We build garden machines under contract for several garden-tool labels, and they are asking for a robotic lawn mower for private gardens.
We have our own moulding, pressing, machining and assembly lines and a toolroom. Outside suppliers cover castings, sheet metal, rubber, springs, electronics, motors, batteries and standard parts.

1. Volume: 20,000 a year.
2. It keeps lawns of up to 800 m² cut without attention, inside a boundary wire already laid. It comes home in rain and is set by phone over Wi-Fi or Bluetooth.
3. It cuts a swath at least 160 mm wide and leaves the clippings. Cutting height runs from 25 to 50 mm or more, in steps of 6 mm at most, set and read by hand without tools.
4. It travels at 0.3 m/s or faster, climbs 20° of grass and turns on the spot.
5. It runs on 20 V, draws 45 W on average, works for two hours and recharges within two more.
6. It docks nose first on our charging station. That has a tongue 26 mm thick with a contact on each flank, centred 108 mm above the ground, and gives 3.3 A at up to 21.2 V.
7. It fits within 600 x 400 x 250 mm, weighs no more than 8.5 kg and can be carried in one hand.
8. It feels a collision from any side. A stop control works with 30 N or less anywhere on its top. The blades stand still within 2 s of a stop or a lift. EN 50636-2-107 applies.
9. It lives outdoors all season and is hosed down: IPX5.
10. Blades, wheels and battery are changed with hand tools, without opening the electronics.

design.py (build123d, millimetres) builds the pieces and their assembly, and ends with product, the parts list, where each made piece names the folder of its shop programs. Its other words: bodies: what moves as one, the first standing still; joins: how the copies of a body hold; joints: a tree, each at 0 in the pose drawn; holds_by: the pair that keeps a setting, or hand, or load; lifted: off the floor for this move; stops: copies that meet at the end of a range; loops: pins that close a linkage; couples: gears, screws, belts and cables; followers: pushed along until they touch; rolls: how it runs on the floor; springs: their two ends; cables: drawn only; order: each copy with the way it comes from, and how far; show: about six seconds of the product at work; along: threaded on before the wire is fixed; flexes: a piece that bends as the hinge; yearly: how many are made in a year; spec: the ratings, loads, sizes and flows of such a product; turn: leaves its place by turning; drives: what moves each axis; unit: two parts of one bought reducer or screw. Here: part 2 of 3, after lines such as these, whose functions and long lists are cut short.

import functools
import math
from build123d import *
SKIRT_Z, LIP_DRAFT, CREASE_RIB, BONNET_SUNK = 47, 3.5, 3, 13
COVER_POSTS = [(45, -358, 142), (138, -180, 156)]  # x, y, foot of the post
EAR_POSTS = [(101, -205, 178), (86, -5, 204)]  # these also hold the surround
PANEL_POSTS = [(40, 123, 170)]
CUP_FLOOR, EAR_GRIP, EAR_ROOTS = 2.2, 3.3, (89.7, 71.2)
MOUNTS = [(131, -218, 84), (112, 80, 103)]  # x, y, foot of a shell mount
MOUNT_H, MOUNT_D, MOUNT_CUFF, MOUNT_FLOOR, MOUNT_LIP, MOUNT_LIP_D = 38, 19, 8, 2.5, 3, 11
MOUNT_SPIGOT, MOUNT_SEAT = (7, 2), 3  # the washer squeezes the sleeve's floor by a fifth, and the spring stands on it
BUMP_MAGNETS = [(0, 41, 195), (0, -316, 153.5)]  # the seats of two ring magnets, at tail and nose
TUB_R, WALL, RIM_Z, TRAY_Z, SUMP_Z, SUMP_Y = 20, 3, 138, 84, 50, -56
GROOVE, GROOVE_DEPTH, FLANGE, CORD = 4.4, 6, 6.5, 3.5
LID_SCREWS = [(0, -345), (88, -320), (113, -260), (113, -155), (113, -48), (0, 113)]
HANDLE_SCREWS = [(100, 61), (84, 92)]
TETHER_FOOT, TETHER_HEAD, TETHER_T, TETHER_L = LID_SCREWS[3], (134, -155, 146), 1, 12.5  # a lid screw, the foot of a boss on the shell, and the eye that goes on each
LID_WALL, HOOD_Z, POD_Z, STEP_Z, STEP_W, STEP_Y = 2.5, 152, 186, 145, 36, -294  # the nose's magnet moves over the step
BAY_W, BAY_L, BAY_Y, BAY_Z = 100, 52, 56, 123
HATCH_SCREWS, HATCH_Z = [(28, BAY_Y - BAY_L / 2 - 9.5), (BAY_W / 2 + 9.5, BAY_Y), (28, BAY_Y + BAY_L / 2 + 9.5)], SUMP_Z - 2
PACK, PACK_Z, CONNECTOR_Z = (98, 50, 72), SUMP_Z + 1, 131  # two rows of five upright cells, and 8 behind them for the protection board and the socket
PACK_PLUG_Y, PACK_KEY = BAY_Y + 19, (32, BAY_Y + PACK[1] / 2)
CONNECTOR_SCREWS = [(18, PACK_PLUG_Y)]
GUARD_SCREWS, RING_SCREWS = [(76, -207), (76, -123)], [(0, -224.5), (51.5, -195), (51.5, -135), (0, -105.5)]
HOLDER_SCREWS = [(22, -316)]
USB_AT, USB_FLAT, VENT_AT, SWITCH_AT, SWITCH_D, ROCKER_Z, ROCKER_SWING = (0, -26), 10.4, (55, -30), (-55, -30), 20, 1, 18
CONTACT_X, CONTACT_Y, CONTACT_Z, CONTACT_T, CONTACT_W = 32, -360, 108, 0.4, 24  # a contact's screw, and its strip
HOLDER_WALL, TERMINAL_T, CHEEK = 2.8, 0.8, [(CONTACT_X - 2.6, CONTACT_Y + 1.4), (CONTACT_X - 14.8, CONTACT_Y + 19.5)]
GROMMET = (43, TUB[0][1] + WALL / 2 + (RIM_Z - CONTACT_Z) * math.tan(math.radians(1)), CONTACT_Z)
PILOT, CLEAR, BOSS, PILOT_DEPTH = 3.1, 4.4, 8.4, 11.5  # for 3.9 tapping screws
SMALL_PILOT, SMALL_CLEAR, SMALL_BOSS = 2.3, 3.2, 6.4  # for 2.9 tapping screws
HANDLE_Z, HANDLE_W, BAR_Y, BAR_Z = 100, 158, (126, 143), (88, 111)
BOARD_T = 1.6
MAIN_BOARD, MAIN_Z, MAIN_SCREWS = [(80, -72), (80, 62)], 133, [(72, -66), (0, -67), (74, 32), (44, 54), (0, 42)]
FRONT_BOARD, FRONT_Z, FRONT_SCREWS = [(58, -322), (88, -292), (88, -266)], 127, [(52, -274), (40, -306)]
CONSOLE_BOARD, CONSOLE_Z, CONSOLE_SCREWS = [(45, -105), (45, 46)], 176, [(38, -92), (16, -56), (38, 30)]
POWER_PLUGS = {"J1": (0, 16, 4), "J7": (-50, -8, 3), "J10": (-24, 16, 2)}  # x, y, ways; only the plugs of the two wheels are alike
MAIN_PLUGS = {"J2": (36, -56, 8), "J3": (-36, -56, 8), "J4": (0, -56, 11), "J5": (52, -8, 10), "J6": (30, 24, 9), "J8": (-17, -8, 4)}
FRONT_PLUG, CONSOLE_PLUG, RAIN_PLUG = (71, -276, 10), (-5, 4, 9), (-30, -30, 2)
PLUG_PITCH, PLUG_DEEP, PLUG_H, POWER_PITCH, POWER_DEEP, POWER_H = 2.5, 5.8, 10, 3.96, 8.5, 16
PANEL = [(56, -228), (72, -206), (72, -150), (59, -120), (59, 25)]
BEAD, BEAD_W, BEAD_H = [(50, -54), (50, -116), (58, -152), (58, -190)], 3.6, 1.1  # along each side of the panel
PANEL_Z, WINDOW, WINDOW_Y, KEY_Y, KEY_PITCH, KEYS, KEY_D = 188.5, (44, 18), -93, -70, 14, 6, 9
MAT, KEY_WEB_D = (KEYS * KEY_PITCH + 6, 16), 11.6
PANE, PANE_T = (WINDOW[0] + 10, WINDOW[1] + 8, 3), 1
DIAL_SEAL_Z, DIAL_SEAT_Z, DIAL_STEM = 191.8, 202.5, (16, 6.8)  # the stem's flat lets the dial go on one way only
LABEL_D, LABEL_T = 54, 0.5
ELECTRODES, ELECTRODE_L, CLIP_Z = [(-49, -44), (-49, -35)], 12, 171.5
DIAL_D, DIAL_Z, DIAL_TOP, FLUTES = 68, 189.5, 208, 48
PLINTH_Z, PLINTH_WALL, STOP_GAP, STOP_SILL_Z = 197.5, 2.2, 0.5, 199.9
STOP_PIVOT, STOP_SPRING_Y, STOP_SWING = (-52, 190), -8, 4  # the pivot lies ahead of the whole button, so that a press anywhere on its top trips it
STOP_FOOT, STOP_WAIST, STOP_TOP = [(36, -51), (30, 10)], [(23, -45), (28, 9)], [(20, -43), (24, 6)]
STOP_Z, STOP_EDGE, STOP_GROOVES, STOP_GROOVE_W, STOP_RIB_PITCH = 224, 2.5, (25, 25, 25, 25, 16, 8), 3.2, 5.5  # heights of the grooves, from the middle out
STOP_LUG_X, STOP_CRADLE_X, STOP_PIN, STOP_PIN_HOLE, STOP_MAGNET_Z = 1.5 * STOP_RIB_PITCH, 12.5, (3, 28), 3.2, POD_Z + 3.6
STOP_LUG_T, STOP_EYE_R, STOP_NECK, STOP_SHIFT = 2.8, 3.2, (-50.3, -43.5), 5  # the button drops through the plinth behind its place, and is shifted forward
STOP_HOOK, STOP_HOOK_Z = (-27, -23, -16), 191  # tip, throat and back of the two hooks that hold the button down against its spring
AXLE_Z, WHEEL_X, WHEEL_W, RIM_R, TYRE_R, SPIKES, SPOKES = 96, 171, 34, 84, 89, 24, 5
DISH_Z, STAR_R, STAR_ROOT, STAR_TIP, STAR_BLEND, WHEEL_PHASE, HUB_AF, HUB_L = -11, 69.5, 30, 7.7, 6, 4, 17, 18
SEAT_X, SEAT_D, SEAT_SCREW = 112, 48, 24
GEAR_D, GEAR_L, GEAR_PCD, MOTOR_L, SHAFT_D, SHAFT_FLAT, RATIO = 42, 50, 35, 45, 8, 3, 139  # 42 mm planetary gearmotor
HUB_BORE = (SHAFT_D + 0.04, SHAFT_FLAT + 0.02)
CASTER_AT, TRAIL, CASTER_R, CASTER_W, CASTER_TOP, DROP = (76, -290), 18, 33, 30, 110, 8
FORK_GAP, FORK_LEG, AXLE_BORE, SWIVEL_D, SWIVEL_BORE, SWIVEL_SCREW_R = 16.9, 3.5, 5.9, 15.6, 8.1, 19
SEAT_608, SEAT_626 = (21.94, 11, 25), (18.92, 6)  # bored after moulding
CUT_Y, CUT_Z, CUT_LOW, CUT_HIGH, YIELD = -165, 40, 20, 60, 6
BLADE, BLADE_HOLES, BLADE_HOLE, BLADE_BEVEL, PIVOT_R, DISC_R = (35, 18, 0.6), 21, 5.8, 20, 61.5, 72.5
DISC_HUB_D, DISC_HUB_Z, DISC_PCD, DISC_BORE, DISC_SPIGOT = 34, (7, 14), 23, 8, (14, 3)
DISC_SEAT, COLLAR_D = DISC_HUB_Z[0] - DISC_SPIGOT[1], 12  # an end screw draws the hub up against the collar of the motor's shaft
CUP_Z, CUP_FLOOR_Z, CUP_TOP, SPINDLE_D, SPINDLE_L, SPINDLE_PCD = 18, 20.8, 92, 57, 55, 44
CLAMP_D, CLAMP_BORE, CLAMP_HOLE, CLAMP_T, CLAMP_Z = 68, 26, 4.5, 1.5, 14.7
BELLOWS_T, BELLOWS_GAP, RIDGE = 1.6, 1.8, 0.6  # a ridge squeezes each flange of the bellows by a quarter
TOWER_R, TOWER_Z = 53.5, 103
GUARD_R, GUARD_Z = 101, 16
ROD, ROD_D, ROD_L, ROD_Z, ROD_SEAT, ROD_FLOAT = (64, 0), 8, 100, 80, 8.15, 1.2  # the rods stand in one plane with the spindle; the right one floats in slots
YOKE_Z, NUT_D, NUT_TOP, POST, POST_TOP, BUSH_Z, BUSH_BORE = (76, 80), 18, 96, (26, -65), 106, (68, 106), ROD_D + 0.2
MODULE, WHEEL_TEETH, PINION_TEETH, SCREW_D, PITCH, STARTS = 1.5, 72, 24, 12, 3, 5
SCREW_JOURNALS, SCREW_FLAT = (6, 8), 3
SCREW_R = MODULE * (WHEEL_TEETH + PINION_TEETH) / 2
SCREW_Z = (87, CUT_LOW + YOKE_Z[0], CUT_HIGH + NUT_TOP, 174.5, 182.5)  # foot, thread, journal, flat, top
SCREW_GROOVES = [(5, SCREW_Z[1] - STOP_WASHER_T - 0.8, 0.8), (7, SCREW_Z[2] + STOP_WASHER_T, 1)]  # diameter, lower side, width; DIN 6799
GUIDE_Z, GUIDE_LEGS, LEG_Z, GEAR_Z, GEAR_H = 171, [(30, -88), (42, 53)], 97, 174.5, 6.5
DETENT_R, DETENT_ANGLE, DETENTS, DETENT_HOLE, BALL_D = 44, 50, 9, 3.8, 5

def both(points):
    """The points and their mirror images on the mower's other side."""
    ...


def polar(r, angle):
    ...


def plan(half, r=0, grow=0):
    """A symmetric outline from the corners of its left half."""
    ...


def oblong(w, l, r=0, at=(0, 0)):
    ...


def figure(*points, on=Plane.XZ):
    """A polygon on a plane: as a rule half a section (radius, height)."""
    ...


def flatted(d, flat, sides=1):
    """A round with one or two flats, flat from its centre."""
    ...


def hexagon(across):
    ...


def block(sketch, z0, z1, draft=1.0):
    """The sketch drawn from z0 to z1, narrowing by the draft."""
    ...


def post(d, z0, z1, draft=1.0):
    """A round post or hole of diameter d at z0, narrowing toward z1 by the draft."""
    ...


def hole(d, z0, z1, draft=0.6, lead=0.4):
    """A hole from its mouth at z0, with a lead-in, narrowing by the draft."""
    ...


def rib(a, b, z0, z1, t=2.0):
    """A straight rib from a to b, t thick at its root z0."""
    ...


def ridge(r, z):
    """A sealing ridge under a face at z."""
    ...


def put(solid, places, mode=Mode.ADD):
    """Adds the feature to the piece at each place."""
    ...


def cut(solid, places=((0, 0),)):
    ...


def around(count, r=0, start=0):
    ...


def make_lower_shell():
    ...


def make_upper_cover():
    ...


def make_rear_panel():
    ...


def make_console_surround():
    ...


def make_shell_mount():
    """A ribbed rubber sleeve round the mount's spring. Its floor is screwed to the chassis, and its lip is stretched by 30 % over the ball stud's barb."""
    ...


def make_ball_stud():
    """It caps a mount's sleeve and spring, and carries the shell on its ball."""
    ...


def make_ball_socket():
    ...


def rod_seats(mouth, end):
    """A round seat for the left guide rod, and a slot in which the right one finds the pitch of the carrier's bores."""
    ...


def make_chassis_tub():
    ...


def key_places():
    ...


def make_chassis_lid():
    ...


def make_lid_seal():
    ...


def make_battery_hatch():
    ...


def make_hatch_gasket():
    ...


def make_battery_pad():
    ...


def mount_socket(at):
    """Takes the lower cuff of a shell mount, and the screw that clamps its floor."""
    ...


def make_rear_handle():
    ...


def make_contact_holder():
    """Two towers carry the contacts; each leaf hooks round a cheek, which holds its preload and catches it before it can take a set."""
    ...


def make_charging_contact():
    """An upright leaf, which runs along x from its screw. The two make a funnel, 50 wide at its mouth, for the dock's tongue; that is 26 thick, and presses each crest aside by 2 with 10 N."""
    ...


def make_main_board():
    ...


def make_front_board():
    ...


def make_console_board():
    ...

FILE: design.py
# ---------------------------------------------------------------- console

def make_console_panel():
    pivot_y, pivot_z = STOP_PIVOT
    with BuildSketch() as line:
        with BuildLine():
            FilletPolyline(*BEAD, radius=30)
            offset(amount=BEAD_W / 2)
        make_face()
    bead = block(line.sketch, PANEL_Z, PANEL_Z + BEAD_H, 40)
    hollow = block(plan([(42.5, -57.5), (38.5, 12.5)], 6.5), POD_Z, PLINTH_Z - PLINTH_WALL, 20)
    with BuildPart() as panel:
        add([block(plan(PANEL, 8), POD_Z, PANEL_Z), bead, bead.mirror(Plane.YZ)])
        add(block(plan([(44, -59), (40, 14)], 8), PANEL_Z, PLINTH_Z, 20))  # plinth of the stop button
        for w, l, y in ((*PANE[:2], WINDOW_Y), (*MAT, KEY_Y)):  # room for window and keys
            cut(block(oblong(w + 0.6, l + 0.6, 3, (0, y)), POD_Z, POD_Z + 1, 0))
        cut(hollow)
        revolve(figure((35.5, PANEL_Z), (36, PANEL_Z + 1.4), (41, PANEL_Z + 1.4), (42.5, PANEL_Z)).translate((0, CUT_Y, 0)), Axis((0, CUT_Y, 0), (0, 0, 1)))
        for k, place in enumerate(around(DETENTS, 38.5, 90 - 360 * (DETENTS // 2) / DETENTS)):  # a tick for every 5 mm, the shortest at 20 and the longest at 60
            cut(block(oblong(1.2 + 0.4 * k, 1), PANEL_Z + 1.4, PANEL_Z + 1, 0), [Pos(0, CUT_Y) * place])
        cut(post(25.8, POD_Z, PANEL_Z, 0), [(0, CUT_Y)])
        cut(block(oblong(WINDOW[0] + 2, WINDOW[1] + 2, 3, (0, WINDOW_Y)), PANEL_Z, POD_Z, 20))
        cut(post(KEY_D + 0.8, POD_Z, PANEL_Z, 0), key_places())
        cut(post(3.4, POD_Z, PANEL_Z, 0), ELECTRODES)
        cut(post(21, POD_Z, PLINTH_Z, 0), [(0, STOP_SPRING_Y)])
        for front, back in ((STOP_NECK[0], STOP_NECK[1] + STOP_SHIFT), (STOP_HOOK[1], STOP_SPRING_Y)):  # slots for the button's lugs and hooks
            cut(block(oblong(STOP_LUG_T + 0.6, back - front + 2 * STOP_GAP), POD_Z, PLINTH_Z, 0), both([(STOP_LUG_X, (front + back) / 2)]))
        with BuildPart(mode=Mode.PRIVATE) as cradle:  # the stop button's pin turns in two of these, and the lid shuts them
            add(block(oblong(2.4, 12), PLINTH_Z - PLINTH_WALL, POD_Z))
            cut(post(3.3, -2, 2, 0).rotate(Axis.Y, 90), [(0, 0, pivot_z)])
            cut(block(oblong(4, 3.3), pivot_z, POD_Z, -1))
        add([cradle.part.translate(at) & hollow for at in both([(STOP_CRADLE_X, pivot_y)])])
    return panel.part


def make_display_window():
    with BuildPart() as window:
        extrude(oblong(*PANE), PANE_T)
    return window.part


def make_key_mat():
    with BuildPart() as mat:
        add(block(oblong(*MAT, 3, (0, KEY_Y)), POD_Z, POD_Z + 1.3, 0))
        cut(block(oblong(MAT[0] - 2, MAT[1] - 2, 2, (0, KEY_Y)), POD_Z + 1.3, POD_Z + 1, 0))  # leaves a rim, which the panel squeezes by a quarter
        put(post(KEY_D, POD_Z + 1, PANEL_Z + 1, 5), key_places())
        cut(post(KEY_D - 2, POD_Z, POD_Z + 2, 5).fuse(post(KEY_WEB_D, POD_Z, POD_Z + 0.5, 5)), key_places())  # each key hangs in a thin web
        put(post(3.4, POD_Z + 2, CONSOLE_Z + BOARD_T + 5.3, 2), key_places())
    return mat.part


ELECTRODE = [(0, -ELECTRODE_L), (1.2, -ELECTRODE_L), (1.5, 0.5 - ELECTRODE_L), (1.5, 0), (3, 0), (3, 0.8), (2.4, 1.4), (0, 1.4)]


def make_rain_electrode():
    with BuildPart() as electrode:
        revolve(figure(*ELECTRODE))
    return electrode.part


def stop_body(inset):
    """Foot, waist and top of the button; the top falls a little to the rear, the waist a lot."""
    def level(corners, heights):
        left = [(x - inset * 1.15, y + way, z) for (x, y), way, z in zip(corners, (inset, -inset), heights)]
        return Wire.make_polygon(left + [(-x, y, z) for x, y, z in left[::-1]])
    levels = [level(STOP_FOOT, (PLINTH_Z, PLINTH_Z)), level(STOP_WAIST, (STOP_Z - 7, PLINTH_Z + 12)), level(STOP_TOP, (STOP_Z - inset, STOP_Z - 3 - inset))]
    return Solid.make_loft(levels, ruled=True)


def stop_rim(y):
    """A point (y, z) of the button's rim. It rises to the rear, where it lands on the plinth when pressed."""
    (pivot_y, pivot_z), ((_, front), (_, rear)), swing = STOP_PIVOT, STOP_FOOT, math.radians(STOP_SWING)
    low, high = PLINTH_Z + STOP_GAP, pivot_z + (PLINTH_Z - pivot_z + (rear - pivot_y) * math.sin(swing)) / math.cos(swing)
    return y, low + (high - low) * (y - front) / (rear - front)


def stop_lug():
    """The outline of a lug: from the button's foot it reaches forward under the plinth to the pin."""
    (y, z), (front, back), r = STOP_PIVOT, STOP_NECK, STOP_EYE_R
    with BuildSketch(Plane.YZ) as outline:
        Polygon((front, STOP_SILL_Z - 0.4), (front, z + r), (y - r, z + r), (y - r + 0.1, z - r), (y + r, z - r), (back - 0.2, z), (back, STOP_SILL_Z - 0.4), align=None)
        fillet(outline.vertices().sort_by(Axis.X)[0], r)
    return outline.sketch


def stop_underside(front, back, floor):
    """The outline of the room between a floor and the button's rim."""
    return figure((front, floor), (back, floor), stop_rim(back), stop_rim(front), on=Plane.YZ)


def stop_notch():
    """The notch of a hook takes the top of the plinth."""
    return stop_underside(STOP_HOOK[0] - 1, STOP_HOOK[1], PLINTH_Z - PLINTH_WALL)


def make_stop_button():
    (pivot_y, pivot_z), ((_, front), (_, rear)), (tip, _, back) = STOP_PIVOT, STOP_FOOT, STOP_HOOK
    lean = (STOP_TOP[0][1] - front) / (STOP_Z - PLINTH_Z)
    with BuildPart() as lug:
        extrude(stop_lug(), STOP_LUG_T, both=True)
        add(block(oblong(STOP_LUG_T, 30, at=(0, pivot_y)), STOP_SILL_Z, POD_Z, 0.6), mode=Mode.INTERSECT)
    with BuildPart() as hook:
        add(block(oblong(STOP_LUG_T, back - tip, at=(0, (tip + back) / 2)), STOP_Z - 2.5, STOP_HOOK_Z, 0.6))
        extrude(stop_notch(), STOP_LUG_T, both=True, mode=Mode.SUBTRACT)
    with BuildPart() as room:
        add(stop_body(2.2))
        for k, high in enumerate(STOP_GROOVES[3:], 3):  # the wall behind the grooves
            cut(block(oblong(2 * k * STOP_RIB_PITCH + STOP_GROOVE_W + 4, 2 * (lean * high + 1.8), at=(0, front)), PLINTH_Z, STOP_Z, -0.6))
    with BuildPart() as button:
        add(stop_body(0))
        tail, crown = button.faces().sort_by(Axis.Y)[-2:].edges(), button.faces().sort_by(Axis.Z)[-1].edges()
        fillet([e for e in tail if abs(e.center().X) > 1] + list(crown.sort_by(Axis.Y)[1:]), STOP_EDGE)
        add(room.part, mode=Mode.SUBTRACT)
        extrude(stop_underside(front - 1, rear + 1, POD_Z), 45, both=True, mode=Mode.SUBTRACT)
        for k, high in enumerate(STOP_GROOVES):
            cut(block(oblong(STOP_GROOVE_W, 2 * lean * high - 0.6), STOP_SILL_Z, STOP_Z + 1, -0.6), both([(k * STOP_RIB_PITCH, front)]))
        put([lug.part, hook.part], both([(STOP_LUG_X, 0)]))
        add(rib((-40, (tip + back) / 2), (40, (tip + back) / 2), STOP_Z - 2, PLINTH_Z + 4, 2) & stop_body(1))  # ties the hooks to the side walls
        cut(post(STOP_PIN_HOLE, -20, 20, 0).rotate(Axis.Y, 90), [(0, pivot_y, pivot_z)])
        put(post(10, STOP_MAGNET_Z, STOP_Z - 3.5, -0.6), [(0, STOP_SPRING_Y)])  # carries the magnet inside the spring
        cut(hole(6.2, STOP_MAGNET_Z, STOP_MAGNET_Z + 3, 0).fuse(post(5, STOP_MAGNET_Z + 3, STOP_Z - 4.5, 0.6)), [(0, STOP_SPRING_Y)])
        put(rib((4, 0), (8, 0), STOP_Z - 3.5, PLINTH_Z + 10, 1.6), [Pos(0, STOP_SPRING_Y) * p for p in around(4, start=45)])
    return button.part


def make_height_dial():
    r, h = DIAL_D / 2, DIAL_TOP - DIAL_Z
    with BuildPart() as dial:
        revolve(figure((0, h), (r - 3.5, h), (r - 0.8, h - 2), (r, 0), (r - 3, 0), (r - 3.7, h - 3.6), (r - 5, h - 2.5), (0, h - 2.5)))
        cut(post(2.6, 1.5, h + 1, -3), around(FLUTES, r + 0.3))
        add(post(21.4, h - 2.5, 4.2))
        put(rib((10, 0), (r - 3, 0), h - 2.4, 6, 1.4), around(6))
        seat = DIAL_SEAT_Z - DIAL_Z
        cut(block(flatted(DIAL_STEM[0] + 0.25, DIAL_STEM[1] + 0.1), 4.2, seat, 0.6).fuse(post(SMALL_CLEAR, seat, seat + 2, 0), post(16, h, seat + 2)))
        cut(post(LABEL_D + 0.4, h, h - LABEL_T, 0))
        cut(block(plan([(1.6, LABEL_D / 2 + 0.7), (0.2, r - 3.8)]), h, h - LABEL_T, 0))  # the pointer
    return dial.part


def make_dial_label():
    """It hides the dial's screw."""
    with BuildPart() as label:
        add(post(LABEL_D, 0, LABEL_T, 0))
    return label.part


# ---------------------------------------------------------------- drive wheels, about their own axis, with the outer face at z = 0

def make_drive_wheel():
    middle, back = -WHEEL_W / 2, DISH_Z - WALL
    with BuildPart() as wheel:
        put(rib((11, 0), (RIM_R - 2, 0), -2, -WHEEL_W + 6, 2.4), around(SPOKES, start=-9) + around(SPOKES, start=9))
        revolve(figure((0, 0), (0, DISH_Z - 1), (72, DISH_Z - 1), (76, -1.5), (76, 0)), mode=Mode.SUBTRACT)
        revolve(figure((CLEAR / 2, DISH_Z), (71, DISH_Z), (75, -1), (76.5, 0), (RIM_R - 0.5, 0), (RIM_R, middle), (RIM_R - 0.5, -WHEEL_W), (RIM_R - 2.7, -WHEEL_W),
                       (RIM_R - 3.3, -WALL), (77.5, -WALL), (73, back), (CLEAR / 2, back)))
        add(post(25.6, back, back - HUB_L))
        cut(block(hexagon(HUB_AF + 0.35), back - HUB_L, back, 0.55))
        # beside each arm of the star: a slanted bar and a shoulder, both hollow from behind
        put(block(oblong(34, 11, 1.5, (43.5, -23.2)), DISH_Z, DISH_Z + 4.5, 15), around(SPOKES))
        put(block(oblong(7, 23, 1.5, (30, -32)), DISH_Z, DISH_Z + 7, 10), around(SPOKES))
        cut(block(oblong(29, 5.4, 1, (42.5, -23.2)), back, DISH_Z + 2, 5), around(SPOKES))
        cut(block(oblong(2.6, 18, 0.5, (30, -32)), back, DISH_Z + 4.5, 3), around(SPOKES))
        cut(block(oblong(2.8, 5.6, at=(STAR_R - 1.2, 0)), DISH_Z, back, 0), around(SPOKES))  # for the hooks of the wheel face
    return wheel.part


def make_tyre():
    middle = -WHEEL_W / 2
    spike = figure((TYRE_R - 1.5, -5), (AXLE_Z, -1.8), (AXLE_Z, 1.8), (TYRE_R - 1.5, 5), on=Plane.XY)
    with BuildPart() as tyre:
        revolve(figure((RIM_R - 0.5, 0), (TYRE_R - 1.8, 0), (TYRE_R - 0.5, -1.5), (TYRE_R, middle), (TYRE_R - 0.5, 1.5 - WHEEL_W), (TYRE_R - 1.8, -WHEEL_W), (RIM_R - 0.5, -WHEEL_W), (RIM_R, middle)))
        put(block(spike, middle, -0.8, 1), around(SPIKES))
        put(block(spike, middle, 0.8 - WHEEL_W, 1), around(SPIKES, start=180 / SPIKES))
    return tyre.part


def star(z, root, tip_r, tip_w):
    points = [Vector(p).rotate(Axis.Z, 360 * k / SPOKES) for k in range(SPOKES) for p in ((tip_r, -tip_w, z), (tip_r, tip_w, z), (*polar(root, 180 / SPOKES), z))]
    outline = Face(Wire.make_polygon(points))
    return outline.fillet_2d(STAR_BLEND, outline.vertices().sort_by_distance((0, 0, z))[:SPOKES]).outer_wire()


def make_wheel_face():
    end, back = STAR_R - 3, DISH_Z - WALL
    with BuildPart() as face:
        add(Solid.make_loft([star(DISH_Z, STAR_ROOT, end, STAR_TIP), star(1, 27, end - 0.3, 4.6)], ruled=True))
        add(Solid.make_loft([star(DISH_Z, STAR_ROOT - 2.8, end, STAR_TIP - 2.2), star(-1.2, 24.7, end, 2.8)], ruled=True), mode=Mode.SUBTRACT)
        hook = figure((end - 1, 1), (STAR_R - 0.8, 1), (STAR_R - 0.2, 0.4), (STAR_R, back - 0.2), (STAR_R + 0.7, back - 0.2), (STAR_R + 0.7, back - 0.6), (STAR_R - 0.6, back - 3), (STAR_R - 1.7, back - 3),
                      (STAR_R - 1.9, -1.2), (end - 1, -1.2))
        put(Solid.extrude(hook.translate((0, -3, 0)), (0, 6, 0)) & block(oblong(20, 5.2, at=(end, 0)), back - 3, 1, 0.6), around(SPOKES))
    return face.part


def make_wheel_hub():
    with BuildPart() as hub:
        extrude(hexagon(HUB_AF), HUB_L)
        extrude(flatted(*HUB_BORE), HUB_L, mode=Mode.SUBTRACT)
    return hub.part


def make_motor_mount():
    """About the axle, with the gearbox's face at z = 0. The nose holds a 608 bearing and an 8 x 22 x 7 shaft seal."""
    bore, floor, mouth = SEAT_608
    with BuildPart() as mount:
        add(block(oblong(2 * SEAT_SCREW + 12, 2 * SEAT_SCREW + 12, 7), 0, WALL))
        add(post(28, WALL, mouth, 0.6))
        add(post(SEAT_D, 0, -8, 0.6).cut(post(GEAR_D + 0.3, 0, -8, -0.6)))
        put(rib((13, 0), (27, 0), WALL, 14), around(4, start=45))
        cut(hole(bore, mouth, floor, 0).fuse(post(19, floor, 8.5, 0), post(22.2, 0, 8.5, 0.6)))
        cut(post(3.4, 0, WALL, 0).fuse(post(5.4, 0, 0.75, 0)), around(4, GEAR_PCD / 2))  # with a seat for each screw's O-ring
        cut(post(CLEAR, 0, WALL, 0), [(u * SEAT_SCREW, v * SEAT_SCREW) for u in (1, -1) for v in (1, -1)])
    return mount.part


HUB_Z = WHEEL_X + DISH_Z - WALL - HUB_L - SEAT_X  # where the output shaft's flat begins


def make_gearbox_case():
    with BuildPart() as case:
        revolve(figure((4.05, 2), (10.9, 2), (10.9, 0), (GEAR_D / 2, 0), (GEAR_D / 2, -GEAR_L), (3, -GEAR_L), (3, -20.5), (16, -20.5), (16, -12), (4.05, -12)))
        cut(post(3, 0, -7, 0), around(4, GEAR_PCD / 2))
    return case.part


def make_gearbox_output():
    end = HUB_Z + HUB_L - 0.5
    with BuildPart() as shaft:
        revolve(figure((0, -20), (15.5, -20), (15.5, -12.05), (SHAFT_D / 2, -12.05), (SHAFT_D / 2, HUB_Z), (0, HUB_Z)))
        add(block(flatted(SHAFT_D, SHAFT_FLAT), HUB_Z, end - 0.5, 0))
        add(block(flatted(SHAFT_D, SHAFT_FLAT), end - 0.5, end, 45))
        cut(post(4, end, end - 12, 0))
    return shaft.part


def make_wheel_motor_stator():
    front, rear = -GEAR_L, -GEAR_L - MOTOR_L
    with BuildPart() as stator:
        revolve(figure((2.05, front), (GEAR_D / 2, front), (GEAR_D / 2, rear + 1), (GEAR_D / 2 - 1, rear), (0, rear), (0, rear + 2), (2.05, rear + 2), (2.05, rear + 8), (11.5, rear + 8), (11.5, front - 6), (2.05, front - 6)))
    return stator.part


def make_wheel_motor_rotor():
    front, rear = -GEAR_L, -GEAR_L - MOTOR_L
    with BuildPart() as rotor:
        revolve(figure((0, -20.5), (2, -20.5), (2, front - 6.1), (11, front - 6.1), (11, rear + 8.1), (2, rear + 8.1), (2, rear + 2.5), (0, rear + 2.5)))
    return rotor.part


# ---------------------------------------------------------------- casters, about the swivel axis

def make_caster_fork():
    crown, top, outer = 2 * CASTER_R + 3.5, STEM[1], FORK_GAP + FORK_LEG
    with BuildPart() as fork:
        with BuildSketch(Plane.YZ):
            with BuildLine():
                foot = CenterArc((TRAIL, CASTER_R), 9, 210, 150)
                Polyline(foot @ 1, (TRAIL + 9.7, crown), (TRAIL + 9.6, crown + FORK_LEG), (-9.9, crown + FORK_LEG), (-10, crown), foot @ 0)
            make_face()
        extrude(amount=outer + 1, both=True)
        add(block(oblong(2 * outer + 0.3, 80), 20, crown + 5, 0.6), mode=Mode.INTERSECT)
        cut(block(oblong(2 * FORK_GAP + 0.3, 80), 20, crown, 0.6))
        add([post(15, crown, top), post(15, crown, crown - 1.5)])
        add([rib((-19, 0), (19, 0), crown + FORK_LEG, top - 3, 2.4), rib((0, 0), (0, TRAIL + 7), crown + FORK_LEG, top - 3, 2.4)])
        cut(hole(8.02, top, crown + 4).fuse(post(8.02, crown - 1.5, crown + 4, 0.6)))
        cut(post(AXLE_BORE, -25, 25, 0).rotate(Axis.Y, 90), [(0, TRAIL, CASTER_R)])
    return fork.part


STEM = (2 * CASTER_R + 2, TRAY_Z - WALL - 2, TRAY_Z - WALL, CASTER_TOP + DROP, FRONT_Z - 3)  # foot, collar, journal, groove, top
STEM_PROFILE = [(0, STEM[0]), (3.5, STEM[0]), (4, STEM[0] + 1), (4, STEM[1]), (5.2, STEM[1]), (5.2, STEM[2]), (3.96, STEM[2]), (3.96, STEM[4] - 0.6), (3.6, STEM[4]), (2.55, STEM[4]), (2.55, STEM[4] - 3), (0, STEM[4] - 3)]
STEM_GROOVE, AXLE_GROOVE = (7, 0.95), (5, 0.75)  # DIN 6799


def make_caster_stem():
    with BuildPart() as stem:
        revolve(figure(*STEM_PROFILE))
        cut(tube(STEM_GROOVE[0], 10, STEM_GROOVE[1]), [(0, 0, STEM[3])])
    return stem.part


def make_caster_bush():
    """The stem turns and slides in it. It is screwed into its tower from below, so that a caster is changed with the tub shut."""
    low = TRAY_Z - WALL
    with BuildPart() as bush:
        with BuildSketch(mode=Mode.PRIVATE) as flange:
            SlotCenterToCenter(2 * SWIVEL_SCREW_R - 7, 18)
        add([block(flange.sketch, low, TRAY_Z), post(SWIVEL_D, TRAY_Z, CASTER_TOP, 0.6)])
        cut(post(SWIVEL_BORE, low, CASTER_TOP, 0))
        cut(post(CLEAR, low, TRAY_Z, 0), both([(SWIVEL_SCREW_R, 0)]))
    return bush.part


def make_caster_wheel():
    w, r, seat, deep = CASTER_W / 2, CASTER_R, SEAT_626[0] / 2, SEAT_626[1]
    with BuildPart() as wheel:
        with BuildSketch(Plane.XZ):
            with BuildLine():
                RadiusArc((r, 0), (r - 1.8, w), -75)
                Polyline((r - 1.8, w), (r - 3.4, w), (r - 3.6, 1.2), (12, 1.2), (11.8, w), (seat + 0.4, w), (seat, w - 0.4), (seat, w - deep), (8.8, w - deep), (8.6, 0), (r, 0))
            make_face()
        revolve()
        put(rib((11, 0), (r - 2.5, 0), 1.2, w - 5, 1.8), around(6))
        mirror(about=Plane.XY)
    return wheel.part


AXLE_END = FORK_GAP + FORK_LEG + 0.2
AXLE_PROFILE = [(0, -AXLE_END - 1.8), (4.5, -AXLE_END - 1.8), (5, -AXLE_END - 1.3), (5, -AXLE_END), (2.98, -AXLE_END), (2.98, AXLE_END + 2.4), (2.5, AXLE_END + 3), (0, AXLE_END + 3)]


def make_caster_axle():
    with BuildPart() as axle:
        revolve(figure(*AXLE_PROFILE))
        cut(tube(AXLE_GROOVE[0], 8, AXLE_GROOVE[1]), [(0, 0, AXLE_END)])
    return axle.part


# ---------------------------------------------------------------- cutter, about its spindle

def make_motor_carrier():
    """It slides on both rods in long greased bores, and rests on the shoulders of the height nut's posts."""
    plate, (low, high), rods, posts = CUP_TOP - WALL, BUSH_Z, both([ROD]), both([POST])
    with BuildPart() as carrier:
        with BuildSketch(Plane.XY.offset(plate)):
            add(plan([(10, -86), (37, -72), (ROD[0] + 7.5, -6), (ROD[0] + 7.5, 6), (12, 37)], 5))
        extrude(amount=WALL)
        add(post(67, plate, CUP_Z))
        add([post(55, CUP_Z, CLAMP_Z + CLAMP_T), ridge(30.5, CUP_Z)])  # the clamp plate seats here, and squeezes the bellows' flange round it
        put(post(13.2, plate, low).fuse(post(13.2, CUP_TOP, high)), rods)
        put(post(17, CUP_TOP, POST_TOP - YIELD).cut(post(13, CUP_TOP, POST_TOP - YIELD, -1)), posts)
        webs = [((ROD[0] - 4, 2), (22, 22)), ((ROD[0] - 4, -2), (22, -22)), ((ROD[0] - 2, -4), (POST[0] + 4, POST[1] + 6)), ((12, -29), (POST[0] - 3, POST[1] + 7))]
        add([rib((side * a[0], a[1]), (side * b[0], b[1]), CUP_TOP, CUP_TOP + 7) for a, b in webs for side in (1, -1)])
        cut(post(62.2, CUP_TOP + 8, CUP_FLOOR_Z))
        cut(tube(51.8, 55.9, 1.15), [(0, 0, CUP_FLOOR_Z - 1.15)])  # an O-ring under the motor shuts off its pilot and its screws
        cut(post(25.2, CUP_FLOOR_Z, CLAMP_Z, 0))
        cut(post(4.5, CUP_FLOOR_Z, CLAMP_Z, 0), around(4, SPINDLE_PCD / 2, 45))
        cut(post(BUSH_BORE, low, high, 0), rods)
        cut(post(8.6, plate, CUP_TOP, 0), posts)
        cut(post(NUT_D + 2, plate, CUP_TOP, 0), [(0, -SCREW_R)])
    return carrier.part


def make_height_nut():
    """Its two posts pass through the carrier, which keeps it from turning."""
    (low, high), posts, shoulder = YOKE_Z, both([POST]), CUP_TOP - WALL
    with BuildPart() as nut:
        add(block(plan([(9, -83), (35, -71), (35, -58)], 5), low, high))
        put(post(NUT_D, high, NUT_TOP), [(0, -SCREW_R)])
        put(post(11.4, high, shoulder).fuse(post(8.2, shoulder, POST_TOP, 0.6)), posts)
        add([rib((side * 7.5, 2 - SCREW_R), (side * (POST[0] - 4), POST[1] - 1), high, shoulder - 2, 2.4) for side in (1, -1)])
        cut(hole(PILOT, POST_TOP, POST_TOP - 13.5).fuse(post(4.8, low, POST_TOP - 15.5)), posts)
        cut(post(SCREW_D, low, NUT_TOP, 0), [(0, -SCREW_R)])  # Tr12 x 15 P3
    return nut.part


def make_height_screw():
    foot, thread, journal, flat, top = SCREW_Z
    r, lower, upper = (d / 2 for d in (SCREW_D, *SCREW_JOURNALS))
    with BuildPart() as screw:
        revolve(figure((0, foot), (lower - 0.5, foot), (lower, foot + 0.5), (lower, thread), (r - 1.8, thread), (r, thread + 1.8), (r, journal - 1), (r - 1, journal), (upper, journal),
                       (upper, top - 0.5), (upper - 0.5, top), (0, top)))
        add([tube(d, 10, w).translate((0, 0, z)) for d, z, w in SCREW_GROOVES], mode=Mode.SUBTRACT)
        cut(block(oblong(4, 10, at=(SCREW_FLAT + 2, 0)), flat, top, 0))
    return screw.part


def make_cutter_guide():
    top, legs, rods, detent = GUIDE_Z + WALL, both(GUIDE_LEGS), both([ROD]), [polar(DETENT_R, DETENT_ANGLE)]
    with BuildPart() as guide:
        add(block(plan([(39, -98), (ROD[0] + 9, -14), (ROD[0] + 9, 9), (53, 36), (53, 63)], 9), top, GUIDE_Z))
        cut(block(plan([(26, 36), (26, 70)], 8), top, GUIDE_Z, 0))  # the motor's lead rises here
        put(post(15.4, GUIDE_Z, LEG_Z, 0.75), legs)
        cut(post(11, top, LEG_Z + WALL, 0.75).fuse(post(CLEAR, LEG_Z + WALL, LEG_Z, 0)), legs)
        end, relief = ROD_Z + ROD_L + 0.4, CUT_HIGH + YIELD + BUSH_Z[1] + 0.5  # room for the longest rod under the shortest legs, and for the carrier at its highest
        put(post(14, top, end + 1.8), rods)
        cut(post(13.6, GUIDE_Z, relief, 0), rods)
        cut(rod_seats(relief, end))
        thrust = sum(SCREW_GROOVES[1][1:]) + 0.4  # leaves the screw 0.5 of end play
        put(post(15, GUIDE_Z, thrust).fuse(post(14, top, GEAR_Z)), [(0, -SCREW_R)])
        cut(hole(SCREW_JOURNALS[1] + 0.5, thrust, GEAR_Z), [(0, -SCREW_R)])
        add([post(20, top, GEAR_Z), post(12, GEAR_Z, GEAR_Z + 10, 0.6)])  # the dial gear turns on this stub
        cut(post(7.4, GUIDE_Z, GEAR_Z + 7.5))
        put(post(9.4, GUIDE_Z, GUIDE_Z - 10), detent)
        cut(post(BALL_D + 0.4, top, GUIDE_Z - 8, 0.6), detent)
    return guide.part

def gear_plan(teeth):
    """Involute teeth of 20 degrees, with 0.2 of backlash in the pair; the first points along x."""
    pitch = MODULE * teeth / 2
    base, root, tip = pitch * math.cos(math.radians(20)), pitch - 1.25 * MODULE, pitch + MODULE
    involute = lambda r: math.tan(a := math.acos(min(base / r, 1))) - a
    half = lambda r: math.degrees((math.pi * MODULE / 2 - 0.1) / (2 * pitch) + involute(pitch) - involute(r))
    edges = []
    for k in range(teeth):
        at, low = 360 * k / teeth, max(base, root)
        for way in (-1, 1):
            edges.append(Edge.make_three_point_arc(*(polar(r, at + way * half(r)) for r in (low, pitch, tip))))
            if low > root:
                edges.append(Edge.make_line(polar(root, at + way * half(low)), polar(low, at + way * half(low))))
        edges += [Edge.make_line(polar(tip, at - half(tip)), polar(tip, at + half(tip))), Edge.make_line(polar(root, at + half(low)), polar(root, at + 360 / teeth - half(low)))]
    return Face(Wire(edges))


def make_dial_gear():
    web, collar = GEAR_Z + 2.5, POD_Z + 7.5
    with BuildPart() as gear:
        extrude(gear_plan(WHEEL_TEETH).translate((0, 0, GEAR_Z)), GEAR_H, dir=(0, 0, 1))
        cut(post(MODULE * WHEEL_TEETH - 9, GEAR_Z + GEAR_H, web))
        add([post(20, web, DIAL_SEAL_Z - 1, 0.6), post(17, web, collar, 0), block(flatted(*DIAL_STEM), collar, DIAL_SEAT_Z, 0.6)])
        put(rib((9, 0), (50, 0), web, GEAR_Z + 6, 1.8), around(DETENTS, start=DETENT_ANGLE + 180 / DETENTS))
        put(rib((9, 0), (14, 0), web, POD_Z - LID_WALL - 0.5, 1.8), around(DETENTS, start=DETENT_ANGLE))  # these run under the lid
        cut(post(12.3, GEAR_Z, collar - 2.5, 0.6).fuse(post(10, collar - 2.5, DIAL_SEAT_Z - 2.2)))
        add(post(SMALL_BOSS, DIAL_SEAT_Z - 2.2, DIAL_SEAT_Z - 10.2))
        cut(hole(SMALL_PILOT, DIAL_SEAT_Z, DIAL_SEAT_Z - 8.5))
        cut(post(DETENT_HOLE, GEAR_Z, web, 0), around(DETENTS, DETENT_R, DETENT_ANGLE))
    return gear.part


def make_screw_pinion():
    with BuildPart() as pinion:
        extrude(gear_plan(PINION_TEETH).translate((0, 0, GEAR_Z)), 7.5, dir=(0, 0, 1))
        cut(post(MODULE * PINION_TEETH - 8.5, GEAR_Z + 7.5, GEAR_Z + 2.5).cut(post(13, GEAR_Z + 2.5, GEAR_Z + 7.5)))
        cut(block(flatted(7.92, 2.96), GEAR_Z, GEAR_Z + 7.5, 0))
    return pinion.part


BELLOWS_Z, FOLDS, FOLD_R = (CUT_Z + CLAMP_Z + CLAMP_T, TOWER_Z - BELLOWS_GAP + BELLOWS_T), 4, (37.5, 46)
FOLD_STEP = (BELLOWS_Z[1] - BELLOWS_Z[0] - 2 * BELLOWS_T) / FOLDS / 2
BELLOWS_WALL = [(FOLD_R[k % 2], BELLOWS_Z[0] + BELLOWS_T + k * FOLD_STEP) for k in range(2 * FOLDS + 1)]


def make_bellows():
    """From the clamp plate under the cup to the ceiling of the tub's tower, at the height at which it is moulded."""
    (low, high), root = BELLOWS_Z, FOLD_R[0]
    grow = 0.6 * math.hypot(FOLD_R[1] - root, FOLD_STEP) / FOLD_STEP
    with BuildPart() as bellows:
        revolve(figure((27.8, low), (root + grow, low), *[(r + grow, z) for r, z in BELLOWS_WALL], (52, high - BELLOWS_T), (52, high), (root - grow, high),
                       *[(r - grow, z) for r, z in BELLOWS_WALL[::-1]], (27.8, low + BELLOWS_T)))
    return bellows.part


def make_clamp_plate():
    with BuildPart() as plate:
        with BuildSketch():
            Circle(CLAMP_D / 2)
            Circle(CLAMP_BORE / 2, mode=Mode.SUBTRACT)
            with PolarLocations(SPINDLE_PCD / 2, 4, 45):
                Circle(CLAMP_HOLE / 2, mode=Mode.SUBTRACT)
        extrude(amount=CLAMP_T)
    return plate.part


def make_blade_guard():
    (x, y, _), low = MOUNTS[0], TRAY_Z - WALL
    y -= CUT_Y
    with BuildPart() as guard:
        with BuildSketch(Plane.XY.offset(low)):
            Circle(GUARD_R)
            add(plan([(50, y - 24), (x, y - 14), (x, y + 14), (90, y + 34)]))
            with Locations(*both([(x, y)])):
                Circle(14)
        extrude(amount=WALL)
        add(post(102.4, TRAY_Z, TOWER_Z - BELLOWS_GAP))  # clamps the bellows' upper flange
        cut(post(97.2, low, TOWER_Z))
        with BuildPart(mode=Mode.PRIVATE) as skirt:  # open toward the casters, a comb behind, and on each flank a shield that reaches 4 below the lowest cut
            add(post(2 * GUARD_R - 1, low, GUARD_Z, 0.6).cut(post(2 * GUARD_R - 8.4, low, GUARD_Z, -0.6)))
            cut(block(plan([(150, -110), (1, 0)]), GUARD_Z, low, 1))
            extrude(figure((-70, SKIRT_Z + 3), (-44, GUARD_Z), (-70, GUARD_Z), on=Plane.YZ), 110, both=True, mode=Mode.SUBTRACT)
            extrude(figure((46, GUARD_Z), (72, SKIRT_Z + 3), (110, SKIRT_Z + 3), (110, GUARD_Z), on=Plane.YZ), 110, both=True, mode=Mode.SUBTRACT)
            cut(block(oblong(12, 8), SKIRT_Z + 2, low - 9, 3), around(36, GUARD_R - 2)[6:13])
        add(skirt.part)
        for side in (1, -1):
            add([rib((side * math.sqrt((GUARD_R - 2.5) ** 2 - v * v), v), (side * (x + 6), y + u * 9), low, low - 10, 2.4) for u, v in ((-1, y - 3), (1, y + 22))])
        mount_socket(both([(x, y, TRAY_Z)]))
        cut(post(CLEAR, low, TRAY_Z, 0), [(u, v - CUT_Y) for u, v in both(GUARD_SCREWS)])
        cut(post(SMALL_CLEAR, low, TRAY_Z, 0), [(u, v - CUT_Y) for u, v in both(RING_SCREWS)])
        cut(post(15, low, TRAY_Z, 0), both([ROD]))
    return guard.part


def make_cutting_disc():
    seat, low, bore = DISC_HUB_Z[0], 1.2, DISC_SPIGOT[0] / 2 + 0.1
    with BuildPart() as disc:
        revolve(figure((bore, seat - 3), (22, seat - 3), (27, low), (DISC_R - 2, low), (DISC_R, low + 2), (DISC_R - 0.1, seat), (DISC_R - 2.3, seat), (DISC_R - 2.6, low + 2.5), (28, low + 2.5), (23, seat), (bore, seat)))
        put(rib((24, 0), (DISC_R - 1.5, 0), low + 2, seat - 0.5, 1.8), around(6))
        put(post(10.6, low + 2, low + 9), around(3, PIVOT_R))
        cut(post(5, low, low + 7.5, 0), around(3, PIVOT_R))  # for M4 heat-set inserts
        cut(post(4.5, seat - 3, seat, 0), around(3, DISC_PCD / 2, 60))
    return disc.part


def make_disc_hub():
    (low, high), r, bore, spigot, end = DISC_HUB_Z, DISC_HUB_D / 2, DISC_BORE / 2, DISC_SPIGOT[0] / 2, DISC_SEAT
    with BuildPart() as hub:
        revolve(figure((bore, end), (spigot - 0.4, end), (spigot, end + 0.4), (spigot, low), (r - 0.4, low), (r, low + 0.4), (r, high - 0.4), (r - 0.4, high), (bore + 0.4, high), (bore, high - 0.4)))
        cut(post(4, low, high, 0), around(3, DISC_PCD / 2, 60))
        cut(post(4, 0, r, 0).rotate(Axis.Y, 90), [(0, 0, (low + high) / 2)])
    return hub.part


def make_blade():
    """Two holes and two edges give it four lives."""
    length, width, t = BLADE
    run = t / math.tan(math.radians(BLADE_BEVEL))
    with BuildPart() as blade:
        extrude(figure((-width / 2, 0), (width / 2, 0), (width / 2 - run, t), (run - width / 2, t), on=Plane.YZ), length / 2, both=True)
        extrude(oblong(length, width, 1), t, mode=Mode.INTERSECT)
        cut(post(BLADE_HOLE, 0, t, 0), both([(BLADE_HOLES / 2, 0)]))
    return blade.part


BLADE_SCREW = [(0, -2.6), (3.6, -2.6), (4.25, -1.9), (4.25, 0), (2.75, 0), (2.75, 1.2), (1.5, 1.2), (1.5, 2.3), (2, 2.3), (2, 7.5), (0, 7.5)]  # head, shoulder, relief and M4 thread
BLADE_KEY, BLADE_SOCKET = 3, (-2.6, -0.6)


def make_blade_screw():
    with BuildPart() as screw:
        revolve(figure(*BLADE_SCREW))
        cut(block(hexagon(BLADE_KEY), *BLADE_SOCKET, 0))
    return screw.part


def make_blade_motor_stator():
    r, bore, face, top = SPINDLE_D / 2, COLLAR_D / 2 + 0.05, CUP_FLOOR_Z, CUP_FLOOR_Z + SPINDLE_L
    with BuildPart() as stator:
        revolve(figure((bore, face - 2), (12.5, face - 2), (12.5, face), (r, face), (r, top - 2), (r - 2, top), (0, top), (0, top - 3), (4.05, top - 3), (4.05, top - 11), (15.5, top - 11), (15.5, face + 9), (bore, face + 9)))
        cut(post(4, face, face + 8, 0), around(4, SPINDLE_PCD / 2, 45))
    return stator.part


def make_blade_motor_rotor():
    face, top, collar, shoulder, end = CUP_FLOOR_Z, CUP_FLOOR_Z + SPINDLE_L, COLLAR_D / 2, DISC_HUB_Z[1], DISC_SEAT + 0.5
    with BuildPart() as rotor:
        revolve(figure((0, shoulder), (collar, shoulder), (collar, face + 9.1), (15, face + 9.1), (15, top - 11.1), (3.99, top - 11.1), (3.99, top - 3.5), (0, top - 3.5)))
        add([block(flatted(DISC_BORE - 0.02, 3.5), end + 0.4, shoulder, 0), block(flatted(DISC_BORE - 0.02, 3.5), end + 0.4, end, 45)])
        cut(post(4, end, end + 11, 0))
    return rotor.part


# ---------------------------------------------------------------- standard parts

def turned(*profile):
    with BuildPart() as part:
        revolve(figure(*profile))
    return part.part


def tube(bore, d, length):
    return turned((bore / 2, 0), (d / 2, 0), (d / 2, length), (bore / 2, length))


def pin(d, length, edge=0.3):
    return turned((0, 0), (d / 2 - edge, 0), (d / 2, edge), (d / 2, length - edge), (d / 2 - edge, length), (0, length))


def tapping_screw(d, length):
    head, high = 0.95 * d, 0.83 * d
    with BuildPart() as screw:
        revolve(figure((0, -length), (0.1 * d, -length), (d / 2, 0.8 * d - length), (d / 2, 0), (head, 0), (head, 0.58 * high), (0.66 * head, high), (0, high)))
        cut(block(hexagon(0.7 * d), high, 0.4 * high, 0))
    return screw.part


def socket_screw(d, length, head, high, key, crown):
    with BuildPart() as screw:
        revolve(figure((0, -length), (0.39 * d, -length), (d / 2, 0.12 * d - length), (d / 2, 0), (head / 2, 0), (head / 2, high * (0.9 if crown > 0.8 else 0.3)), (crown * head / 2, high), (0, high)))
        cut(block(hexagon(key), high, 0.4 * high, 0))
    return screw.part


def make_set_screw():
    with BuildPart() as screw:
        revolve(figure((0, -12), (1.55, -12), (2, -11.5), (2, 0), (0, 0)))
        cut(block(hexagon(2), 0, -2.5, 0))
    return screw.part


def e_clip(groove, d, t):
    with BuildPart() as clip:
        revolve(figure((groove / 2, 0), (d / 2, 0), (d / 2, t), (groove / 2, t)))
        cut(block(oblong(d, 0.85 * groove, at=(d / 2, 0)), 0, t, 0))
    return clip.part


def o_ring(bore, cord):
    with BuildPart() as ring_:
        Torus((bore + cord) / 2, cord / 2)
    return ring_.part


def make_detent_ball():
    with BuildPart() as ball:
        Sphere(BALL_D / 2)
    return ball.part


def make_battery_pack():
    """It has a socket with a funnel mouth, a keyway, and below a webbing loop to pull it out by."""
    width, length, high = PACK
    with BuildPart() as pack:
        extrude(oblong(width, length, 6), high)
        cut(block(oblong(20.8, 4.8), high, high - 9, 0).fuse(block(oblong(23.2, 7.2), high, high - 1.2, 45)), [(0, PACK_PLUG_Y - BAY_Y)])
        cut(block(oblong(4.4, 6, at=(PACK_KEY[0], length / 2)), 0, high, 0))
        add(block(oblong(50, 10, at=(0, 16)), 0, -2.4, 0).cut(block(oblong(48.4, 10, at=(0, 16)), 0, -1.6, 0)))
    return pack.part


def make_battery_connector():
    with BuildPart() as connector:
        flange = CONNECTOR_Z - BAY_Z
        add([block(oblong(44, 10, 1), flange, flange + 2, 0), block(oblong(24, 8, 1), 0, flange, 0), block(oblong(20, 4), 0, -7, 0), block(oblong(20, 4), -7, -8, 40)])
        cut(post(SMALL_CLEAR, flange, flange + 2, 0), both([(CONNECTOR_SCREWS[0][0], 0)]))
    return connector.part


def plug(w, deep=PLUG_DEEP, high=PLUG_H):
    """A keyed plug in its upright socket."""
    with BuildPart() as mated:
        add([block(oblong(w, deep), 0, 0.7 * high, 0), block(oblong(w - 1.8, deep - 1.6), 0.7 * high, high, 0), block(oblong(3, 1.4, at=(0, deep / 2 - 0.3)), 0.7 * high, high - 1, 0)])
    return mated.part


def make_display():
    with BuildPart() as display:
        extrude(oblong(WINDOW[0] + 6, WINDOW[1] + 4), 4)
    return display.part


def make_usb_socket():
    """A sealed USB type A panel socket, M22 x 1, under its rubber cap. A flat keeps it from turning."""
    with BuildPart() as socket:
        revolve(figure((0, -7), (11, -7), (13.5, -5), (13.5, 0), (11, 0), (11, 10), (9, 10), (9, 18), (0, 18)))
        cut(block(oblong(4, 12, at=(USB_FLAT + 2, 0)), 0, 10, 0))
    return socket.part


def make_switch_case():
    """A round rocker switch, M20 x 1, with two tabs; its face looks down."""
    with BuildPart() as case:
        revolve(figure((7.6, -2), (11.5, -2), (12.5, -1), (12.5, 0), (SWITCH_D / 2, 0), (SWITCH_D / 2, 10), (9, 10), (9, 17), (0, 17), (0, 5), (7.6, 5)))
        put(block(oblong(0.8, 4.8), 17, 24, 0), both([(3.5, 0)]))
        cut(post(2.1, -8.6, 8.6, 0).rotate(Axis.Y, 90), [(0, 0, ROCKER_Z)])
    return case.part


def make_switch_rocker():
    """About its pivot."""
    with BuildPart() as rocker:
        add([post(14, 1.5, -5, 0), post(2, -8.5, 8.5, 0).rotate(Axis.Y, 90)])
        extrude(figure((-8, -5), (0, -3.6), (8, -5), on=Plane.YZ), 8, both=True, mode=Mode.SUBTRACT)
    return rocker.part


def make_ring_terminal():
    with BuildPart() as terminal:
        add([tube(SMALL_CLEAR, 5.6, TERMINAL_T), block(oblong(3.4, 2.4, at=(3.7, 0)), 0, TERMINAL_T, 0)])
        put(post(3.2, 5, 10, 0).rotate(Axis.Y, 90), [(0, 0, 1.6)])
    return terminal.part


def make_tether_eye():
    """One end of a tether; the rope leaves its barrel along x."""
    with BuildPart() as eye:
        add([tube(CLEAR, 9, TETHER_T), block(oblong(4, 3, at=(5.5, 0)), 0, TETHER_T, 0)])
        put(post(4, 6.5, TETHER_L, 0).rotate(Axis.Y, 90), [(0, 0, 2)])
    return eye.part


def make_vent():
    return turned((0, -5), (7, -5), (8.5, -3), (8.5, 0), (6, 0), (6, 10), (0, 10))


def panel_nut(d, across):
    with BuildPart() as nut:
        extrude(hexagon(across), 5)
        cut(post(d, 0, 5, 0))
    return nut.part


def make_grommet():
    return turned((1, -4), (3, -4), (4.4, -1.6), (3.8, -1.6), (3.8, 1.6), (5, 1.6), (5, 3), (1, 3))


MOUNT_SPRING, FLOAT_SPRING, STOP_SPRING, DETENT_SPRING = (1.6, 12.6, MOUNT_H - 5 - MOUNT_SEAT), (0.7, 11.5, POST_TOP - CUP_TOP), (0.8, 13, PLINTH_Z + 10 - POD_Z), (0.5, 4.8, 8.2)  # wire, outside, fitted length


def coil(wire, d, length):
    return tube(d - 2 * wire, d, length)


def make_mount_spring():
    return coil(*MOUNT_SPRING)


def make_float_spring():
    return coil(*FLOAT_SPRING)


def make_stop_spring():
    return coil(*STOP_SPRING)


def make_detent_spring():
    return coil(*DETENT_SPRING)


# ---------------------------------------------------------------- places

SIDES, FLIP = (1, -1), Rot(180, 0, 0)
SPINDLE, CUTTER, LEAD_SCREW = Pos(0, CUT_Y, 0), Pos(0, CUT_Y, CUT_Z), Pos(0, CUT_Y - SCREW_R, 0) * Rot(0, 0, 180 / PINION_TEETH)
SEATS = [Pos(side * SEAT_X, 0, AXLE_Z) * Rot(0, side * 90, 0) for side in SIDES]
SHAFTS = [seat * Rot(0, 0, WHEEL_PHASE) for seat in SEATS]
WHEELS = [shaft * Pos(0, 0, WHEEL_X - SEAT_X) for shaft in SHAFTS]
CASTERS = [Pos(x, y, 0) for x, y in both([CASTER_AT])]
CASTER_AXLES = [caster * Pos(0, TRAIL, CASTER_R) * Rot(0, side * 90, 0) for caster, side in zip(CASTERS, SIDES)]
CASTER_BEARINGS = [axle * Pos(0, 0, z) for axle in CASTER_AXLES for z in (CASTER_W / 2 - 6, -CASTER_W / 2)]
PIVOTS = [CUTTER * p for p in around(3, PIVOT_R)]
SPRING_POSTS = [CUTTER * Pos(x, y) for x, y in both([POST])]
CONTACTS = [Location(Plane((side * CONTACT_X, CONTACT_Y - CONTACT_T, CONTACT_Z), x_dir=(-side, 0, 0), z_dir=(0, 1, 0))) for side in SIDES]
TERMINALS = [contact * Rot(0, 180, 0) for contact in CONTACTS]
TETHER_EYES = [Pos(x, y, RIM_Z + WALL) * Rot(0, 0, -90) for x, y in both([TETHER_FOOT])] + [Pos(*at) * Rot(0, 0, -90) * FLIP for at in both([TETHER_HEAD])]
DETENT = SPINDLE * Pos(*polar(DETENT_R, DETENT_ANGLE))
BALL_Z = GEAR_Z - math.sqrt(BALL_D ** 2 - DETENT_HOLE ** 2) / 2
PLUG_Z, POWER_Z, FRONT_PLUG_Z = MAIN_Z + BOARD_T + PLUG_H, MAIN_Z + BOARD_T + POWER_H, FRONT_Z + BOARD_T + PLUG_DEEP / 2


def down(points, z):
    """Places of screws that go in from above, with their heads at z."""
    return [Pos(p[0], p[1], z) for p in points]


def up(points, z):
    return [place * FLIP for place in down(points, z)]


if __name__ == "__main__":
    case_screw, board_screw, short_screw, ear_screw, trim_screw = tapping_screw(3.9, 13), tapping_screw(2.9, 9.5), tapping_screw(2.9, 8), tapping_screw(3.5, 13), tapping_screw(3.5, 9.5)
    gearbox_screw, wheel_screw = socket_screw(3, 8, 5.5, 3, 2.5, 0.9), socket_screw(4, 12, 7, 4, 3, 0.9)
    motor_screw, disc_screw = socket_screw(4, 12, 7.6, 2.2, 2.5, 0.5), socket_screw(4, 10, 7.6, 2.2, 2.5, 0.5)
    wheel, tyre, wheel_face, wheel_hub, motor_mount = make_drive_wheel(), make_tyre(), make_wheel_face(), make_wheel_hub(), make_motor_mount()
    gearbox, output, stator, rotor = make_gearbox_case(), make_gearbox_output(), make_wheel_motor_stator(), make_wheel_motor_rotor()
    fork, stem, caster_wheel, caster_axle = make_caster_fork(), make_caster_stem(), make_caster_wheel(), make_caster_axle()
    shell_mount, blade, blade_screw, contact = make_shell_mount(), make_blade(), make_blade_screw(), make_charging_contact()
    ball_stud, ball_socket, bush = make_ball_stud(), make_ball_socket(), make_caster_bush()
    plugs = {ways: plug((ways + 1) * PLUG_PITCH) for ways in (2, 4, 8, 9, 10, 11)}
    sockets = {name: Pos(x, y, MAIN_Z + BOARD_T) * plugs[ways] for name, (x, y, ways) in MAIN_PLUGS.items()}
    sockets |= {name: Pos(x, y, MAIN_Z + BOARD_T) * plug(ways * POWER_PITCH, POWER_DEEP, POWER_H) for name, (x, y, ways) in POWER_PLUGS.items()}
    assembly = Compound(children=[
        Location() * make_chassis_tub(),  # Chassis tub-1
        Location() * make_chassis_lid(),  # Chassis lid-1
        Pos(0, 0, RIM_Z - GROOVE_DEPTH + CORD / 2) * make_lid_seal(),  # Lid seal-1
        *[Pos(x, y, RIM_Z + WALL + TETHER_T * ((abs(x), y) == TETHER_FOOT)) * case_screw for x, y in both(LID_SCREWS + HANDLE_SCREWS)],  # Lid screw
        Location() * make_lower_shell(),  # Lower shell-1
        Location() * make_upper_cover(),  # Upper cover-1
        Location() * make_console_surround(),  # Console surround-1
        Location() * make_rear_panel(),  # Rear panel-1
        *[Pos(x, y, z - CUP_FLOOR) * FLIP * trim_screw for x, y, z in both(COVER_POSTS + PANEL_POSTS)],  # Trim screw
        *[Pos(x, y, z - CUP_FLOOR - EAR_GRIP) * FLIP * ear_screw for x, y, z in both(EAR_POSTS)],  # Surround screw
        *[Pos(*at) * FLIP * tube(3.2, 12, 3) for at in BUMP_MAGNETS],  # Bump magnet
        *[Pos(*at) * FLIP * Pos(0, 0, 3) * board_screw for at in BUMP_MAGNETS],  # Magnet screw
        *[Pos(*at) * shell_mount for at in both(MOUNTS)],  # Shell mount
        *[Pos(x, y, z + MOUNT_SPIGOT[1]) * tube(4.3, 12, 1) for x, y, z in both(MOUNTS)],  # Sleeve washer
        *[Pos(x, y, z + MOUNT_SEAT) * case_screw for x, y, z in both(MOUNTS)],  # Sleeve screw
        *[Pos(x, y, z + MOUNT_SEAT) * make_mount_spring() for x, y, z in both(MOUNTS)],  # Mount spring
        *[Pos(*at) * ball_stud for at in both(MOUNTS)],  # Ball stud
        *[Pos(*at) * ball_socket for at in both(MOUNTS)],  # Ball socket
        *[p * make_tether_eye() for p in TETHER_EYES],  # Tether eye
        *[Pos(x, y, z - TETHER_T) * FLIP * case_screw for x, y, z in both([TETHER_HEAD])],  # Tether screw
        Location() * make_rear_handle(),  # Rear handle-1
        *[p * case_screw for p in up(both(HANDLE_SCREWS), HANDLE_Z + 9)],  # Handle screw
        Pos(0, BAY_Y, PACK_Z) * make_battery_pack(),  # Battery pack-1
        Pos(0, PACK_PLUG_Y, BAY_Z) * make_battery_connector(),  # Battery connector-1
        *[p * short_screw for p in down(both(CONNECTOR_SCREWS), CONNECTOR_Z + 2)],  # Connector screw
        Location() * make_battery_hatch(),  # Battery hatch-1
        Pos(0, BAY_Y, HATCH_Z) * make_hatch_gasket(),  # Hatch gasket-1
        Pos(0, BAY_Y, HATCH_Z) * make_battery_pad(),  # Battery pad-1
        *[p * case_screw for p in up(both(HATCH_SCREWS), HATCH_Z - WALL)],  # Hatch screw
        Pos(*USB_AT, SUMP_Z) * make_usb_socket(),  # USB socket-1
        Pos(*USB_AT, SUMP_Z + WALL) * panel_nut(22, 26),  # USB nut-1
        Pos(*VENT_AT, SUMP_Z) * make_vent(),  # Vent-1
        Pos(*VENT_AT, SUMP_Z + WALL) * panel_nut(12, 17),  # Vent nut-1
        Pos(*SWITCH_AT, SUMP_Z) * make_switch_case(),  # Switch case-1
        Pos(*SWITCH_AT, SUMP_Z + ROCKER_Z) * Rot(-ROCKER_SWING / 2, 0, 0) * make_switch_rocker(),  # Switch rocker-1
        Pos(*SWITCH_AT, SUMP_Z + WALL) * panel_nut(SWITCH_D, 24),  # Switch nut-1
        Location() * make_contact_holder(),  # Contact holder-1
        *[p * case_screw for p in up(both(HOLDER_SCREWS), TRAY_Z - WALL)],  # Holder screw
        *[p * contact for p in CONTACTS],  # Charging contact
        *[p * make_ring_terminal() for p in TERMINALS],  # Ring terminal
        *[p * Pos(0, 0, TERMINAL_T) * board_screw for p in TERMINALS],  # Contact screw
        *[Pos(*at) * Rot(-90, 0, 0) * make_grommet() for at in both([GROMMET])],  # Grommet
        Pos(0, 0, MAIN_Z) * make_main_board(),  # Main board-1
        Pos(0, 0, FRONT_Z) * make_front_board(),  # Front board-1
        Pos(0, 0, CONSOLE_Z) * make_console_board(),  # Console board-1
        *[p * board_screw for p in down(both(MAIN_SCREWS), MAIN_Z + BOARD_T) + down(both(FRONT_SCREWS), FRONT_Z + BOARD_T)],  # Board screw
        *[p * short_screw for p in up(both(CONSOLE_SCREWS), CONSOLE_Z)],  # Console screw
        sockets["J1"],  # Battery plug-1
        sockets["J7"],  # Dock plug-1
        sockets["J10"],  # Switch plug-1
        *[sockets[name] for name in ("J2", "J3")],  # Wheel plug
        sockets["J4"],  # Blade plug-1
        sockets["J5"],  # Front plug-1
        sockets["J6"],  # Console plug-1
        sockets["J8"],  # USB plug-1
        Pos(*FRONT_PLUG[:2], FRONT_PLUG_Z) * Rot(-90, 0, 180) * plugs[FRONT_PLUG[2]],  # Angled plug-1
        Pos(*CONSOLE_PLUG[:2], CONSOLE_Z) * FLIP * plugs[CONSOLE_PLUG[2]],  # Console plug-2
        Pos(*RAIN_PLUG[:2], CONSOLE_Z) * FLIP * plugs[RAIN_PLUG[2]],  # Rain plug-1
        Pos(0, WINDOW_Y, CONSOLE_Z + BOARD_T) * make_display(),  # Display-1
        Pos(0, WINDOW_Y, POD_Z) * make_display_window(),  # Display window-1
        Location() * make_key_mat(),  # Key mat-1
        Location() * make_console_panel(),  # Console panel-1
        *[Pos(x, y, PANEL_Z) * make_rain_electrode() for x, y in ELECTRODES],  # Rain electrode
